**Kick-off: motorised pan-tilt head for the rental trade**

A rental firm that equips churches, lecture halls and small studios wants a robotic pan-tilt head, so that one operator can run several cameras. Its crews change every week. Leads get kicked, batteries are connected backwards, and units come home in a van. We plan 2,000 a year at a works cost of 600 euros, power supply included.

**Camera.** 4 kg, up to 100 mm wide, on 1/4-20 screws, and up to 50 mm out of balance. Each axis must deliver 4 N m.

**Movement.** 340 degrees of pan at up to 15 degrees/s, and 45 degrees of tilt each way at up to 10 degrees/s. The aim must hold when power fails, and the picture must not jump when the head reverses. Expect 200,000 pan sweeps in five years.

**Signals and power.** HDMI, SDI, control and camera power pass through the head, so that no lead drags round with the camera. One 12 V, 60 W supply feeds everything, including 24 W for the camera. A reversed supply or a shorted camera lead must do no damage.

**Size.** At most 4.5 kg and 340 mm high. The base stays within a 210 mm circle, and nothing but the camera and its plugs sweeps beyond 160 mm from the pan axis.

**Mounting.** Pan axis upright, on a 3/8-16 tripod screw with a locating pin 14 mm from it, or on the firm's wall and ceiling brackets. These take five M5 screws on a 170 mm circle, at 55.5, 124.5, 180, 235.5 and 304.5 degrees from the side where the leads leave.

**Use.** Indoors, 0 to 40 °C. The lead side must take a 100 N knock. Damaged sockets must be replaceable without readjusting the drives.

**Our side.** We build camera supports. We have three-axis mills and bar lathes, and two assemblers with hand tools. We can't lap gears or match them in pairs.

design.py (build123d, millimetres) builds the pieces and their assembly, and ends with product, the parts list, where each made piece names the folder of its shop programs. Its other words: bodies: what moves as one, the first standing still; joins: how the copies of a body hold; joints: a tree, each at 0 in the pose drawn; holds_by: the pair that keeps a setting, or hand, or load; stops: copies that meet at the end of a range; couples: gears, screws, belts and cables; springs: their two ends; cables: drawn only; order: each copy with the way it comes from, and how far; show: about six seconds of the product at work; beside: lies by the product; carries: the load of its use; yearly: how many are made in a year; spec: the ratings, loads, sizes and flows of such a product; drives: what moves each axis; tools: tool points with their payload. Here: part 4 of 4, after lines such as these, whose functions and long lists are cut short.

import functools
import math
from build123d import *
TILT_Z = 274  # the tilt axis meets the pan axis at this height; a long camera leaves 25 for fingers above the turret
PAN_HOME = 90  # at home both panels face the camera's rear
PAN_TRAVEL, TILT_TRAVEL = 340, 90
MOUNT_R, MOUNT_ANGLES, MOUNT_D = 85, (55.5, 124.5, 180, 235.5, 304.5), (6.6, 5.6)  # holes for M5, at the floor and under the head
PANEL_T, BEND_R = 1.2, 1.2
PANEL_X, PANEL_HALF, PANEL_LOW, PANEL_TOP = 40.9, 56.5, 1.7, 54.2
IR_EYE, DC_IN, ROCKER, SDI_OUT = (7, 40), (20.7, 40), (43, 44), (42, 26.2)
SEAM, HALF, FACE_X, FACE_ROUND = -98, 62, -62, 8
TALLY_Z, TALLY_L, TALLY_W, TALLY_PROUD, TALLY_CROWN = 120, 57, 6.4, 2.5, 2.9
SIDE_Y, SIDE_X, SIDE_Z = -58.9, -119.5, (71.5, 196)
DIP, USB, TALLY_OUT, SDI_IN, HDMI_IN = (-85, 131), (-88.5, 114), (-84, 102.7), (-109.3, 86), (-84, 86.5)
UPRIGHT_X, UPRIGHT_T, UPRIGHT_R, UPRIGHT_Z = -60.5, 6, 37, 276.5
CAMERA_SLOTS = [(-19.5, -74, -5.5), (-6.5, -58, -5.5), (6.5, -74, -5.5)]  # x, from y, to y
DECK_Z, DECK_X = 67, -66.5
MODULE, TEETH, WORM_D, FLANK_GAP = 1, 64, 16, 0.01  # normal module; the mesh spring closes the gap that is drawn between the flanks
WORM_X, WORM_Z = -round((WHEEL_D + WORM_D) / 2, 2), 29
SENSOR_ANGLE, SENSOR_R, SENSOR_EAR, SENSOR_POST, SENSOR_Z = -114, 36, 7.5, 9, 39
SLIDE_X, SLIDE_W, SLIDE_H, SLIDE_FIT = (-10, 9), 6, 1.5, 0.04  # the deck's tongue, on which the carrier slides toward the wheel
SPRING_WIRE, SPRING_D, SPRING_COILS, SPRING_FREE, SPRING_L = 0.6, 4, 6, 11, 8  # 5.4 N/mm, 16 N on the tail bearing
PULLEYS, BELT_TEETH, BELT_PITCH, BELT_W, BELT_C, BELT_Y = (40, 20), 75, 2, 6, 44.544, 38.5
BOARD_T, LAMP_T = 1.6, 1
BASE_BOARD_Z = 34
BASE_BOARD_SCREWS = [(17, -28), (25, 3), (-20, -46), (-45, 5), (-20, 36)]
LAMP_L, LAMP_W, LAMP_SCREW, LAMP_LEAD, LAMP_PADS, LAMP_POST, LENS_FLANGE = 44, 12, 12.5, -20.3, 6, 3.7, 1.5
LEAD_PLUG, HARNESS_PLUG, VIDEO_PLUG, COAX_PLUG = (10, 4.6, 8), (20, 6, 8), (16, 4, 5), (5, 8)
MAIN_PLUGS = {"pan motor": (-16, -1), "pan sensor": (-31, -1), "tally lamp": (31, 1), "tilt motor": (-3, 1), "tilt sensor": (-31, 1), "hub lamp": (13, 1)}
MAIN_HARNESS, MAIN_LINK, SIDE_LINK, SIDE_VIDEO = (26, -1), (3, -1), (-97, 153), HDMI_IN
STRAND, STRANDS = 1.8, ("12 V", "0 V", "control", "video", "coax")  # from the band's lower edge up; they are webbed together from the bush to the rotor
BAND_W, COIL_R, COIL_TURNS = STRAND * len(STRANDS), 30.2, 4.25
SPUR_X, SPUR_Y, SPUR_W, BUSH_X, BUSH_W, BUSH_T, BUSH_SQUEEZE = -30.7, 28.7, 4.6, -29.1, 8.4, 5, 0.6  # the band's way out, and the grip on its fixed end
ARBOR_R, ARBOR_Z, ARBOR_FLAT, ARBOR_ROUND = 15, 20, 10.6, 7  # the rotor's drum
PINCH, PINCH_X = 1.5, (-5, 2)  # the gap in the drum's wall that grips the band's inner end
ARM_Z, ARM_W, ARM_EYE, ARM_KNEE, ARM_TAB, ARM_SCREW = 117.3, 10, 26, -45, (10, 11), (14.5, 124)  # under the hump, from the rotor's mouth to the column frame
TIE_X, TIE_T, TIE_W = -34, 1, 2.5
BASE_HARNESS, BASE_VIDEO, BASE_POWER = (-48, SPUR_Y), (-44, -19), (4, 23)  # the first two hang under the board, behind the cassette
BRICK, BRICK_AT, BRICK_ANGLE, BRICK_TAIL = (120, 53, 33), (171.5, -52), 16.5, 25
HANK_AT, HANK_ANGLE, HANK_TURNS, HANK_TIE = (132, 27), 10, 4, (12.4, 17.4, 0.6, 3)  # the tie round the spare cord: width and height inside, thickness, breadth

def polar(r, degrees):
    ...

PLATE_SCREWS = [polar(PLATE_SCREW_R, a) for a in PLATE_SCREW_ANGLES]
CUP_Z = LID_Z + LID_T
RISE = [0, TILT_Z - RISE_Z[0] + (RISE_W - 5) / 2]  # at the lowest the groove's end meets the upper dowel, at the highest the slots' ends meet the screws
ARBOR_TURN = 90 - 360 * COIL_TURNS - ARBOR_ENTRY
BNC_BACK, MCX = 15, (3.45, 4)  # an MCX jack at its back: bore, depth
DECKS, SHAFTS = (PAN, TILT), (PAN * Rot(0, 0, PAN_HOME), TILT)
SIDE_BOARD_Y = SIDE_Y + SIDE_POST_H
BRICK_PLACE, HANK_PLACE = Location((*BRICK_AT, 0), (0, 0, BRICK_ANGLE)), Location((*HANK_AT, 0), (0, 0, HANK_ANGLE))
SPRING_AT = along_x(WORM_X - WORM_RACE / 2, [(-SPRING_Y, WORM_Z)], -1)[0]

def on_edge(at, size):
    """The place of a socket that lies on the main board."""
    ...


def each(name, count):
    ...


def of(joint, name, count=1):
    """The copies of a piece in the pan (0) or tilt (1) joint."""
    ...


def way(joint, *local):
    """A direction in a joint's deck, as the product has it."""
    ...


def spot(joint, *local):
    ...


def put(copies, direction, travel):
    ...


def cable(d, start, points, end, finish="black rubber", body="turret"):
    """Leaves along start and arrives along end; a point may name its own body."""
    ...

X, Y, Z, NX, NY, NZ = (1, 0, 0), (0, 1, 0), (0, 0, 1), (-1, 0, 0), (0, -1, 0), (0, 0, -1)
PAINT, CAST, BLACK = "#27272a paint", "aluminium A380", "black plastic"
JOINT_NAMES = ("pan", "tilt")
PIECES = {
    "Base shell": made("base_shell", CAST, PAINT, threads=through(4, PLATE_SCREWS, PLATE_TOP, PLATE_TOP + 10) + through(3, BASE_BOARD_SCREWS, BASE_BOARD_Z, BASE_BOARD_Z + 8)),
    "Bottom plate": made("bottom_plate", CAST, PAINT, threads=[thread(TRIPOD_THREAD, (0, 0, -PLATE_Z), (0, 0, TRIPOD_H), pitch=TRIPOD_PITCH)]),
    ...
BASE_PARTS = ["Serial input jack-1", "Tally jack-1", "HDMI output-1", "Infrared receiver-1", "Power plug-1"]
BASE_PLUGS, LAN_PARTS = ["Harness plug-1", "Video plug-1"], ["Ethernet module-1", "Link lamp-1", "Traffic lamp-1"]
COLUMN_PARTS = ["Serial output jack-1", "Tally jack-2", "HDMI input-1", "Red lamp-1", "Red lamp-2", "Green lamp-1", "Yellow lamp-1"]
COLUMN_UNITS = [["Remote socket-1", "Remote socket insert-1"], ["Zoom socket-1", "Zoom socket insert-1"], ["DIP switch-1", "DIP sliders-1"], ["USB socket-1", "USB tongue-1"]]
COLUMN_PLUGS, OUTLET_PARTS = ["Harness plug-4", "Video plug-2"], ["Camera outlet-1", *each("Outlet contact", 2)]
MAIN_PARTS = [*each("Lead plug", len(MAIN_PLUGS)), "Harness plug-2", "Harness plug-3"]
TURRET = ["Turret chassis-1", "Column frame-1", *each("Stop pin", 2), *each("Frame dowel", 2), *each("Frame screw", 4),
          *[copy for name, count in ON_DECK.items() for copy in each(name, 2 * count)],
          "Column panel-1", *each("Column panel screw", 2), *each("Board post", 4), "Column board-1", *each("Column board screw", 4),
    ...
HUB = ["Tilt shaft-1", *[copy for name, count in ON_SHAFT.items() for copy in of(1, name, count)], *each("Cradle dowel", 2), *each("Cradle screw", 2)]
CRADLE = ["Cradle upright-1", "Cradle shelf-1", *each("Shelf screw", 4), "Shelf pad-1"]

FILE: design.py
def rotors(j):
    """The bodies of a joint's worm and motor shaft."""
    screws = of(j, "Pulley screw", 4)
    return {f"{JOINT_NAMES[j]} worm": [*of(j, "Worm"), *of(j, "Worm bearing inner ring", 2), *of(j, "Worm pulley"), *screws[:2]],
            f"{JOINT_NAMES[j]} motor": [*of(j, "Motor shaft"), *of(j, "Motor pulley"), *screws[2:]]}


def bearing(j, kind, k):
    return [of(j, f"{kind} bearing {ring} ring", 2)[k] for ring in ("outer", "inner")]


def joint_joins(j):
    casting, shaft = (("Turret chassis-1", "Pan spindle-1"), ("Column frame-1", "Tilt shaft-1"))[j]
    return [[*of(j, "Stop pin"), casting, "press"], [*of(j, "Snap ring"), casting, "snap"],
            *[[ring, casting, "press"] for ring in of(j, "Main bearing outer ring", 2)],
            *[[ring, *of(j, "Worm"), "press"] for ring in of(j, "Worm bearing inner ring", 2)]]


def fill_housing(j):
    top = way(j, *Z)
    return [put(of(j, "Stop pin"), way(j, *NZ), 15), put(bearing(j, "Main", 0), top, 40), put(of(j, "Outer spacer"), top, 35),
            put(of(j, "Inner spacer"), top, 35), put(bearing(j, "Main", 1), top, 20), put(of(j, "Snap ring"), top, 15)]


def drive_unit(j):
    """Worm, bearings, motor and belt are built up on the carrier."""
    screws = of(j, "Pulley screw", 4)
    return {"group": f"{JOINT_NAMES[j]} drive", "steps": [
        {"put": of(j, "Worm carrier")}, put(of(j, "Worm"), Y, 60), put(bearing(j, "Worm", 0), NY, 10), put(bearing(j, "Worm", 1), Y, 35),
        put(of(j, "Spring keeper"), NY, 10), put(of(j, "Keeper screw", 2), NY, 12), put(of(j, "Thrust plug"), NY, 10),
        put(of(j, "Mesh spring"), way(j, *NX), 15), put(of(j, "Spring screw"), way(j, *NX), 10),
        put(of(j, "Motor plate"), Y, 30), put(of(j, "Motor plate screw", 2), Y, 30),
        put(of(j, "Motor caps") + of(j, "Motor stator") + of(j, "Motor shaft"), NY, 85), put(of(j, "Motor screw", 4), Y, 30),
        put(of(j, "Worm pulley") + of(j, "Motor pulley"), Y, 20), put(screws[::2], way(j, *Z), 25), put(screws[1], way(j, *X), 15), put(screws[3], way(j, *NX), 15),
        {"put": of(j, "Belt"), "in_place": "wound"}]}  # the endless belt goes on together with the pulleys, and is tensioned in the motor's slots


def gear_up(j):
    """The wheel is clamped first, and the greased drive comes in from the side. The eccentric drops in with its thin side to the carrier; it is turned to set the mesh, and the screws are tightened."""
    top = way(j, *Z)
    return [put(of(j, "Thrust ring"), top, 25), put(of(j, "Key"), (Y, Z)[j], 35), put(of(j, "Worm wheel"), top, 30), put(of(j, "Home vane"), top, 12), put(of(j, "Lock nut"), top, 12),
            {"put": [f"@{JOINT_NAMES[j]} drive"], "path": [way(j, -0.8, 0, 0), way(j, 0, 0, SLIDE_H + 0.2), way(j, -6.2, -1, 0), way(j, 0, 0, 50)]},
            put(of(j, "Carrier screw", 4), top, 55), put(of(j, "Mesh eccentric"), top, 55), put(of(j, "Eccentric screw"), top, 55), put(of(j, "Sensor standoff", 2), top, 50),
            {"put": of(j, "Home sensor"), "path": [way(j, *polar(7, SENSOR_ANGLE), 0), way(j, 0, 0, 15)]}, put(of(j, "Sensor screw", 2), top, 18)]


def lamp_unit(k, lens, back):
    return {"group": lens.lower(), "steps": [{"put": [f"{lens}-1"]}, put(of(k, "Lamp board"), back, 10), put(of(k, "Lamp screw", 2), back, 10)]}


ORDER = [
    {"put": ["Base shell-1"]}, put(["Base stop pin-1", "Spindle dowel-1"], Z, 15), put("Pan spindle-1", Z, 15), put(each("Spindle screw", 4), NZ, 70),
    {"group": "chassis", "steps": [{"put": ["Turret chassis-1"]}, put(each("Frame dowel", 2), NX, 10), *fill_housing(0)]},
    put("@chassis", Z, 60), drive_unit(0), *gear_up(0), drive_unit(1),
    {"group": "hub", "steps": [{"put": ["Tilt shaft-1"]}, put(each("Cradle dowel", 2), X, 10)]},
    {"group": "column", "steps": [{"put": ["Column frame-1"]}, *fill_housing(1), put("@hub", X, 60), *gear_up(1)]},
    {"put": ["@column"], "path": [[-4.5, 0, 0], [0, 0, 60]]}, put(each("Frame screw", 4), NX, 60),
    {"group": "base board", "steps": [{"put": ["Base board-1"]}, put(BASE_PARTS, Z, 20), put(BASE_PLUGS, NZ, 20), put(LAN_PARTS, NZ, 20)]},
    {"group": "guard bow", "steps": [{"put": ["Guard bow-1"]}, put("Bow foot-1", NZ, 10)]},
    {"group": "base panel", "steps": [
        {"put": ["Base panel-1"]}, put(of(0, "Retainer nut", 2), NX, 20), put("@guard bow", X, 10), put(each("Bow block", 2), NX, 10), put(each("Bow screw", 2), NX, 25),
        put("DC socket-1", X, 70), put("DC socket nut-1", NX, 25), put(["Power switch-1", "Power rocker-1"], X, 80), put("BNC socket-1", NX, 45), put("BNC nut-1", X, 60),
        put("Plug retainer-1", X, 60), put(of(0, "Retainer screw", 2), X, 65), put("@base board", NX, 30), put("HDMI lock screw-1", X, 60)]},
    put("@base panel", NZ, 60), put(each("Base board screw", len(BASE_BOARD_SCREWS)), NZ, 45),
    # The strands are threaded up the rotor, the band is pressed into its pinch, coiled and laid in the bush. The plugs go straight on from the open underside.
    {"group": "cassette", "steps": [{"put": ["Cable cassette-1"]}, put("Cassette rotor-1", NZ, 120), put("Cable bush-1", NZ, 15), put("Cassette lid-1", NZ, 10)]},
    put("@cassette", NZ, 125), put("Coax plug-1", NX, 10), put("Cassette arm-1", Z, 8), put("Arm screw-1", X, 10), {"put": ["Cable tie-1"], "in_place": "tied"},
    put("Bottom plate-1", NZ, 20), put(each("Plate screw", len(PLATE_SCREWS)) + each("Underside screw", 2), NZ, 15),
    {"group": "column board", "steps": [{"put": ["Column board-1"]}, put(COLUMN_PARTS, NY, 10), *[put(unit, NY, 25) for unit in COLUMN_UNITS], put(COLUMN_PLUGS, Y, 10)]},
    {"group": "column panel", "steps": [
        {"put": ["Column panel-1"]}, put(each("Board post", 4), Y, 30), put(of(1, "Retainer nut", 2), Y, 30), put("Plug retainer-2", NY, 10),
        put(of(1, "Retainer screw", 2), NY, 25), put("BNC socket-2", Y, 50), put("BNC nut-2", NY, 25),
        put("@column board", Y, 40), put(each("Column board screw", 4), Y, 20), put(OUTLET_PARTS, NY, 40)]},
    put("@column panel", NX, 55), put(each("Column panel screw", 2), NX, 55), put("Coax plug-2", Y, 10), put(each("Standoff", 5), NX, 60),
    {"group": "main board", "steps": [{"put": ["Main board-1"]}, put(MAIN_PARTS, NX, 10)]},
    put("@main board", NX, 20), put(each("Main board screw", 4), NX, 15),
    put("Turret shell-1", X, 200), put(each("Shell screw", 2), X, 20),
    lamp_unit(0, "Tally lens", NY), lamp_unit(1, "Hub lens", X),
    {"group": "cover", "steps": [{"put": ["Column cover-1"]}, put("@hub lens", X, 80), put("@tally lens", X, 80)]},
    put("@cover", NX, 80), put([*each("Cover screw", 4), "Bay screw-1"], NX, 70),
    {"group": "cradle", "steps": [{"put": ["Cradle upright-1"]}, put("Cradle shelf-1", X, 10), put(each("Shelf screw", 4), NX, 15), put("Shelf pad-1", Z, 100)]},
    put("@cradle", X, 160), put(each("Cradle screw", 2), X, 160), put("Power adaptor-1", Z, 60), put("Adaptor plug-1", X, 60), {"put": ["Cord tie-1"], "in_place": "tied"}]

# Inside the drum the strands part, the top one first, and wind up into the tube: degrees on, radius, share of the way up to PEEL_Z; then degrees on and height in the tube
PEEL, PEEL_STEP, PEEL_Z = [(0, 12, 0), (45, 11.2, 0.08), (90, 9, 0.28), (135, 6.4, 0.6), (180, 5, 1)], 40, 25
CLIMB = [(235, 36), (285, 53), (328, 73), (352, 92)]
LAMP_CORES = [(LAMP_PADS / 2, "red plastic"), (-LAMP_PADS / 2, BLACK)]
HANK_LOOP = [(0, 4, 13), (-28, 11, 23), (-39, 0, 25), (-28, -11, 22), (0, -4, 13), (28, -11, 12), (39, 0, 12), (28, 11, 12)]  # along, across, height


def hank():
    """The adaptor's spare cord, wound into a bundle from the top down."""
    loops = (HANK_LOOP * HANK_TURNS)[:-2]
    return [tuple(round(c, 1) for c in (HANK_PLACE * Pos(u, v, 2.4 + h * (1 - k / len(loops)))).position) for k, (u, v, h) in enumerate(loops)]

def strand_z(name):
    return CUP_Z + 0.1 + STRAND * (STRANDS.index(name) + 0.5)


def through_pan(name):
    """From the bush round the coil, whose turns lie close on the drum and open toward the cup; through the pinch, up the tube and along the arm."""
    z, k, steps = strand_z(name), STRANDS[::-1].index(name), round(8 * COIL_TURNS)
    inner, y, first = ARBOR_R + STRAND / 2, STRAND * (k - 2), ARBOR_TURN + 45 - PEEL_STEP * k
    radius = lambda share: inner + STRAND * COIL_TURNS * share + (COIL_R - inner - STRAND * COIL_TURNS) * share**2.5
    coil = [(*polar(radius(1 - n / steps), 90 - 45 * n), z) for n in range(1, steps + 1)]
    fixed = [(SPUR_X - 2, SPUR_Y, z), (BUSH_X + BUSH_T, SPUR_Y, z), (-14, SPUR_Y + 0.4, z), (*polar(COIL_R - 0.3, 85), z), *coil]
    entry = [(PINCH_X[0] - 5, 0.4), (PINCH_X[0] - 2, STRAND / 2), (PINCH_X[0] + 1, PINCH / 2), (PINCH_X[1] - 1, PINCH / 2)]
    pinch = [tuple((Rot(0, 0, ARBOR_TURN) * Pos(x, ARBOR_FLAT + off, z)).position) for x, off in entry]
    drum = [(*polar(PEEL[0][1], first + PEEL_STEP * n), z) for n in range(k, 0, -1)] + [(*polar(r, first - turn), z + share * (PEEL_Z - z)) for turn, r, share in PEEL]
    tube = [(*polar(PEEL[-1][1], first - turn), high) for turn, high in CLIMB]
    on_arm = ARM_Z + PANEL_T + STRAND / 2
    over = [(2.5, y, 108), (4, y, 115), (1.5, y, 121), (-5, y, 123.3), (-16, y, 121.6), (TIE_X + 5, y, on_arm), (TIE_X - 5, y, on_arm), (DECK_X, y, 122), (-81, y, 124.5)]
    return [("base", *[round(c, 2) for c in p]) for p in fixed] + [tuple(round(c, 2) for c in p) for p in pinch + drum + tube + over]


def harness(name, colour):
    """One of the three strands between the base board's harness plug and the main board's."""
    k, z = 1 - STRANDS.index(name), strand_z(name)
    x, off, slant = BASE_HARNESS[0] - STRAND * k, STRAND * (k + 1), 1.35 * k
    start = [("base", x, SPUR_Y, BOARD_UNDER - HARNESS_PLUG[2]), ("base", x, SPUR_Y, 19), ("base", -45 - slant, SPUR_Y, 11.9 - slant), ("base", -38, SPUR_Y, z)]
    column = [(-97, off - 2, 126.5), (-106.5, off - 2, 121), (-111, off - 2, 111), (-111, off - 2, 92), (-111, off - 2, 77), (-113.5, 4.5 + slant, 68.5 + slant), (-117.5, 14, 65 + 1.9 * k), (-121.5, 22.5 - slant, 69.5 + slant)]
    return cable(STRAND, NZ, [*start, *through_pan(name), *column, mouth(MAIN_HARNESS, HARNESS_PLUG, 2 * k)], Z, colour)


def mouth(at, size=LEAD_PLUG, across=0):
    """Where a lead leaves its plug on the main board."""
    return tuple(round(c, 1) for c in (on_edge(at, size) * Pos(across, 0, size[2])).position)


def on_brick(*local):
    return tuple(round(c, 1) for c in (BRICK_PLACE * Pos(*local)).position)


CORD_X = BRICK[0] / 2 + BRICK_TAIL - 1
BOARD_UNDER, SIDE_BACK = BASE_BOARD_Z - BOARD_T, SIDE_BOARD_Y + BOARD_T

# Rails. 12 V, 5 A from the adaptor (12 to 18 V from a battery), through the rocker switch and, on the base board, a 7 A fuse and a MOSFET that blocks a reversed supply.
# Base board: 3.3 V, 1 A for the Ethernet module, the RS-422 and infrared receivers and the HDMI retimer, whose core takes 1.2 V from it.
# Main board: 5 V, 1.2 A for sensors, lamps and the column board (USB and the tally output, each behind a current-limiting switch, and 3.3 V for RS-232 and RS-422); 3.3 V, 0.1 A for the controller;
# 15 V, from which the camera outlet gets 7.4, 8.4, 10 or 12 V, 24 W (3.3 A at most) by the link cable. A shunt on the 15 V rail shuts the outlet off at 30 W, and one in its output at 4.3 A, which catches a short circuit.
# Pan and tilt motor: a TMC2226 each on the main board (2 A, set to 1.06 A), by the two motor leads. Home sensors: two inputs, by the sensor leads.
# Tally and hub lamp: two outputs, by the lamp leads, which are long enough to plug in with the cover held 100 away. The worms lock themselves, so there are no brakes; the rocker switch cuts the drives.
# The pan band has five strands: 12 V and 0 V of 0.75 mm2 each, six control cores, the HDMI micro-coax bundle and the 75 ohm SDI coax. 578 of it lie in the coil, which has 3.4 turns against the cup and
# 4.6 on the drum: 430 degrees, of which the pan uses 3.52 to 4.48 turns. The band only bends, at 8.8 times its thickness or more, and nothing twists.
# The video passes through as it comes; the set-up menu is served over Ethernet and not laid over it
CABLES = [
    harness("12 V", "red plastic"), harness("0 V", BLACK), harness("control", "grey plastic"),
    cable(STRAND, NZ, [("base", *BASE_VIDEO, BOARD_UNDER - VIDEO_PLUG[2]), ("base", -44.5, -7, 15.5), ("base", -44, 8, 14), ("base", -42.5, 20.5, 13.2), ("base", -38.8, 26.8, 12.6), *through_pan("video"), (-94, -7, 121.5),
                       (-98, -13, 106), (-88, -20, 91), (SIDE_VIDEO[0], SIDE_BACK + VIDEO_PLUG[2], SIDE_VIDEO[1])], NY),
    cable(STRAND, NX, [("base", PANEL_X - BNC_BACK - COAX_PLUG[1], *SDI_OUT), ("base", -10, 47, 21), ("base", -32, 49, 17), ("base", -41, 44, 15.5), ("base", -42.5, 36.5, 15),
                       ("base", -39, 30.7, 14.5), *through_pan("coax"), (-91, -9.5, 120), (-104, -16.5, 106), (-109, -24, 91), (SDI_IN[0], SIDE_Y + BNC_BACK + COAX_PLUG[1], SDI_IN[1])], NY),
    cable(4, NZ, [mouth(MAIN_LINK, HARNESS_PLUG), (-121.5, -0.5, 68.5), (-118, -9.5, 64), (-114.5, -19, 68), (-112.5, -24.5, 80), (-113.5, -22.5, 100), (-112.5, -21, 122), (-104, -16, 140),
                  (-98.5, -21, 149.5), (SIDE_LINK[0], SIDE_BACK + HARNESS_PLUG[2], SIDE_LINK[1])], NY, "grey plastic"),
    cable(2.5, NY, [(-94, -7, 84), (-97, -19.5, 81.5), (-104, -28.5, 71.5), (-117, -21.5, 67.5), mouth(MAIN_PLUGS["pan motor"])], Z),
    cable(2.5, NY, [(-107, -7, 198), (-108, -16, 202), (-112, -19, 216), (-113, -20, 230.5), (-116, -15, 238.5), (-120.5, -7, 238), mouth(MAIN_PLUGS["tilt motor"])], NZ),
    cable(1.8, (*polar(1, SENSOR_ANGLE), 0), [(-15.7, -35.2, 110), (-26, -42, 108), (-60, -37, 102), (-88, -35, 99), (-99, -35, 86), (-105, -35, 73), (-116, -32.5, 69.5), mouth(MAIN_PLUGS["pan sensor"])], Z, "grey plastic"),
    cable(1.8, NZ, [(-112, -31, 257), (-113, -31, 246), (-120, -31, 239), mouth(MAIN_PLUGS["tilt sensor"])], NZ, "grey plastic"),
    *[cable(1, NY, [(SEAM + k, 53.2, TALLY_Z + LAMP_LEAD), (SEAM - 5 + k, 47.5 - k / 5, 100), (-115, 45.5 - k / 5, 103), (-123, 41 - k / 5, 112), (-125, 37 - k / 5, 130), (-125.5, 37.5 - k / 5, 160), (-125.5, 37.5 - k / 5, 196), (-124.5, 38 - k / 5, 230),
                    (-124, 36.8 - k / 6, 233.5 - k / 8), (-123.3, 33.3 - k / 5, 234.2 - k / 5), mouth(MAIN_PLUGS["tally lamp"], across=-k / 3)], NZ, colour) for k, colour in LAMP_CORES],
    *[cable(1, (1, 0, -1), [(-118.8, k, TILT_Z + LAMP_LEAD), (-117, k / 2 + 2, 246), (-126, k / 3 + 4, 234), (-128, k / 3 + 3, 214), (-128, k / 3 + 3, 190), (-128, 12, 181 + k / 3), (-127.5, 21 - k / 3, 190),
                            (-127, 21 - k / 3, 211), (-126, 21.5 - k / 3, 230), (-125, 19.7 - k / 5, 234.5 - k / 4), (-123.5, 15.3 - k / 5, 234.8 - k / 4), mouth(MAIN_PLUGS["hub lamp"], across=-k / 3)], NZ, colour) for k, colour in LAMP_CORES],
    cable(1.8, NX, [(PANEL_X - 17, DC_IN[0], DC_IN[1] + 2.5), (16.5, 23.5, 42.5), (13.5, 29, 43), (15.5, 34, 44), (PANEL_X - 20, ROCKER[0] - 7, ROCKER[1])], X, "red plastic", "base"),
    cable(1.8, NX, [(PANEL_X - 20, *ROCKER), (9.5, 38.5, 50.5), (5, 29, 51.5), (BASE_POWER[0], BASE_POWER[1] + 2, BASE_BOARD_Z + 11)], NZ, "red plastic", "base"),
    cable(1.8, NX, [(PANEL_X - 17, DC_IN[0], DC_IN[1] - 2.5), (19.5, 20.5, 39), (15, 20, 49), (10.5, 20.5, 51), (6, 21, 49.5), (BASE_POWER[0], BASE_POWER[1] - 2, BASE_BOARD_Z + 11)], NZ, body="base"),
    cable(1.2, NX, [(PANEL_X - 20, ROCKER[0] + 7, ROCKER[1]), (5, 42, 48), (-2, 27, 52), (BASE_POWER[0] - 1, BASE_POWER[1] - 2, BASE_BOARD_Z + 11)], NZ, body="base"),
    cable(3.6, X, [(PANEL_X + 39, *DC_IN), (100, 23, 39), (128, 27, 35), (141.5, 30, 25), *hank(), (200, 17, 5), (234, 5, 12), on_brick(CORD_X + 6, 9, 16), on_brick(CORD_X, 0, BRICK[2] / 2)],
          (*polar(-1, BRICK_ANGLE), 0), body="base"),
]

product = {
    "name": "Robotic pan-tilt camera head",
    "yearly": 2000,
    "pieces": PIECES,
    "bodies": {"base": ["Base shell-1"], "turret": TURRET, "hub": HUB, "cradle": CRADLE, **rotors(0), **rotors(1)},
    # The lock nuts, the thrust plugs, the set screws and the drives' screws go in with thread-locker, which is listed as no join
    "joins": [["Base stop pin-1", "Base shell-1", "press"], ["Spindle dowel-1", "Base shell-1", "press"], *joint_joins(0), *joint_joins(1),
              ["Cable cassette-1", "Pan spindle-1", "press"], ["Cable bush-1", "Cable cassette-1", "press"], ["Cassette lid-1", "Cable cassette-1", "snap"],
              *[[dowel, "Tilt shaft-1", "press"] for dowel in each("Cradle dowel", 2)], *[[f"Coax plug-{k}", f"BNC socket-{k}", "press"] for k in (1, 2)],
              *[[dowel, "Turret chassis-1", "press"] for dowel in each("Frame dowel", 2)],
              *[[nut, "Base panel-1", "press"] for nut in of(0, "Retainer nut", 2)],
              *[[nut, "Column panel-1", "press"] for nut in of(1, "Retainer nut", 2)], *[[stud, "Column panel-1", "weld"] for stud in each("Board post", 4)],
              *[[part, "Base board-1", "solder"] for part in BASE_PARTS + BASE_PLUGS + LAN_PARTS[:1]],
              *[[part, "Column board-1", "solder"] for part in COLUMN_PARTS + COLUMN_PLUGS + [unit[0] for unit in COLUMN_UNITS] + OUTLET_PARTS[:1]],
              *[[part, "Main board-1", "solder"] for part in MAIN_PARTS],
              ["Bow foot-1", "Guard bow-1", "weld"], ["Power switch-1", "Base panel-1", "snap"], ["Cable tie-1", "Cassette arm-1", "tie"], ["Adaptor plug-1", "DC socket-1", "press"],
              ["Tally lens-1", "Column cover-1", "glue"], ["Hub lens-1", "Column cover-1", "glue"], ["Shelf pad-1", "Cradle shelf-1", "glue"]],
    "joints": [{"name": "pan", "type": "hinge", "on": "base", "moves": "turret", "at": [0, 0, DECK_Z], "axis": list(Z), "range": [PAN_HOME - PAN_TRAVEL / 2, PAN_HOME + PAN_TRAVEL / 2]},
               {"name": "tilt", "type": "hinge", "on": "turret", "moves": "hub", "at": [DECK_X, 0, TILT_Z], "axis": list(X), "range": [-TILT_TRAVEL / 2, TILT_TRAVEL / 2]},
               # Set by hand to balance the camera. At its lowest the shelf passes the hump by over 35 at full tilt.
               {"name": "cradle height", "type": "slide", "on": "hub", "moves": "cradle", "at": [UPRIGHT_X, 0, TILT_Z], "axis": list(Z), "range": RISE,
                "holds_by": ["Cradle screw-1", "Cradle upright-1"]},
               *[{"name": f"{name} {rotor}", "type": "hinge", "on": "turret", "moves": f"{name} {rotor}", "at": list(spot(j, x, 0, WORM_Z)), "axis": list(Y)}
                 for j, name in enumerate(JOINT_NAMES) for rotor, x in (("worm", WORM_X), ("motor", WORM_X - BELT_C))]],
    "stops": [{"joint": "cradle height", "at": end, "between": ["Cradle upright-1", copy]} for end, copy in zip(RISE, ("Cradle dowel-1", "Cradle screw-1"))],
    "springs": [{"copy": of(j, "Mesh spring")[0], **{end: ["turret", list((deck * SPRING_AT * Pos(0, 0, z)).position)] for end, z in (("from", SPRING_L), ("to", 0))}} for j, deck in enumerate(DECKS)],
    "couples": [couple for j, name in enumerate(JOINT_NAMES) for couple in (
        {"follows": f"{name} worm", "drive": name, "ratio": -TEETH, "between": of(j, "Worm") + of(j, "Worm wheel")},
        {"follows": f"{name} motor", "drive": f"{name} worm", "between": of(j, "Motor pulley") + of(j, "Worm pulley"), "belt": of(j, "Belt")[0]})],
    # Belt and greased worm, 128:1 at 35%, give 8 N m from the motor's 0.18 N m at 1.06 A; half of that is the margin a stepper needs.
    "drives": [{"joint": name, "by": of(j, "Motor stator") + of(j, "Motor shaft"), "rated": 4, "peak": 8, "speed": speed, "brake": False}
               for j, (name, speed) in enumerate(zip(JOINT_NAMES, (15, 10)))],
    "tools": [{"on": "Shelf pad-1", "at": [CAMERA_SLOTS[1][0], sum(CAMERA_SLOTS[0][1:]) / 2, TILT_Z], "payload_kg": 4}],
    "carries": [{"on": ["Shelf pad-1"], "newtons": 40}],
    "beside": ["Power adaptor-1"],
    "cables": CABLES,
    "order": ORDER,
    "show": [{"light": True, "seconds": 0.5}, {"move": {"pan": 90, "tilt": 25}, "seconds": 1.5}, {"move": {"pan": 200, "tilt": -40}, "seconds": 2},
             {"move": {"pan": 40, "tilt": 40}, "seconds": 2}, {"move": {"pan": 0, "tilt": 0}, "seconds": 1}],
    "spec": {"size": [None, 190, 336], "grams": 3500, "volts": 12, "watts": 60, "mates": [["Bottom plate-1", "3/8-16"], ["Base shell-1", f"PCD {2 * MOUNT_R}"]],
             "loads": [{"joint": name, "newton_metres": 4} for name in JOINT_NAMES]},
}
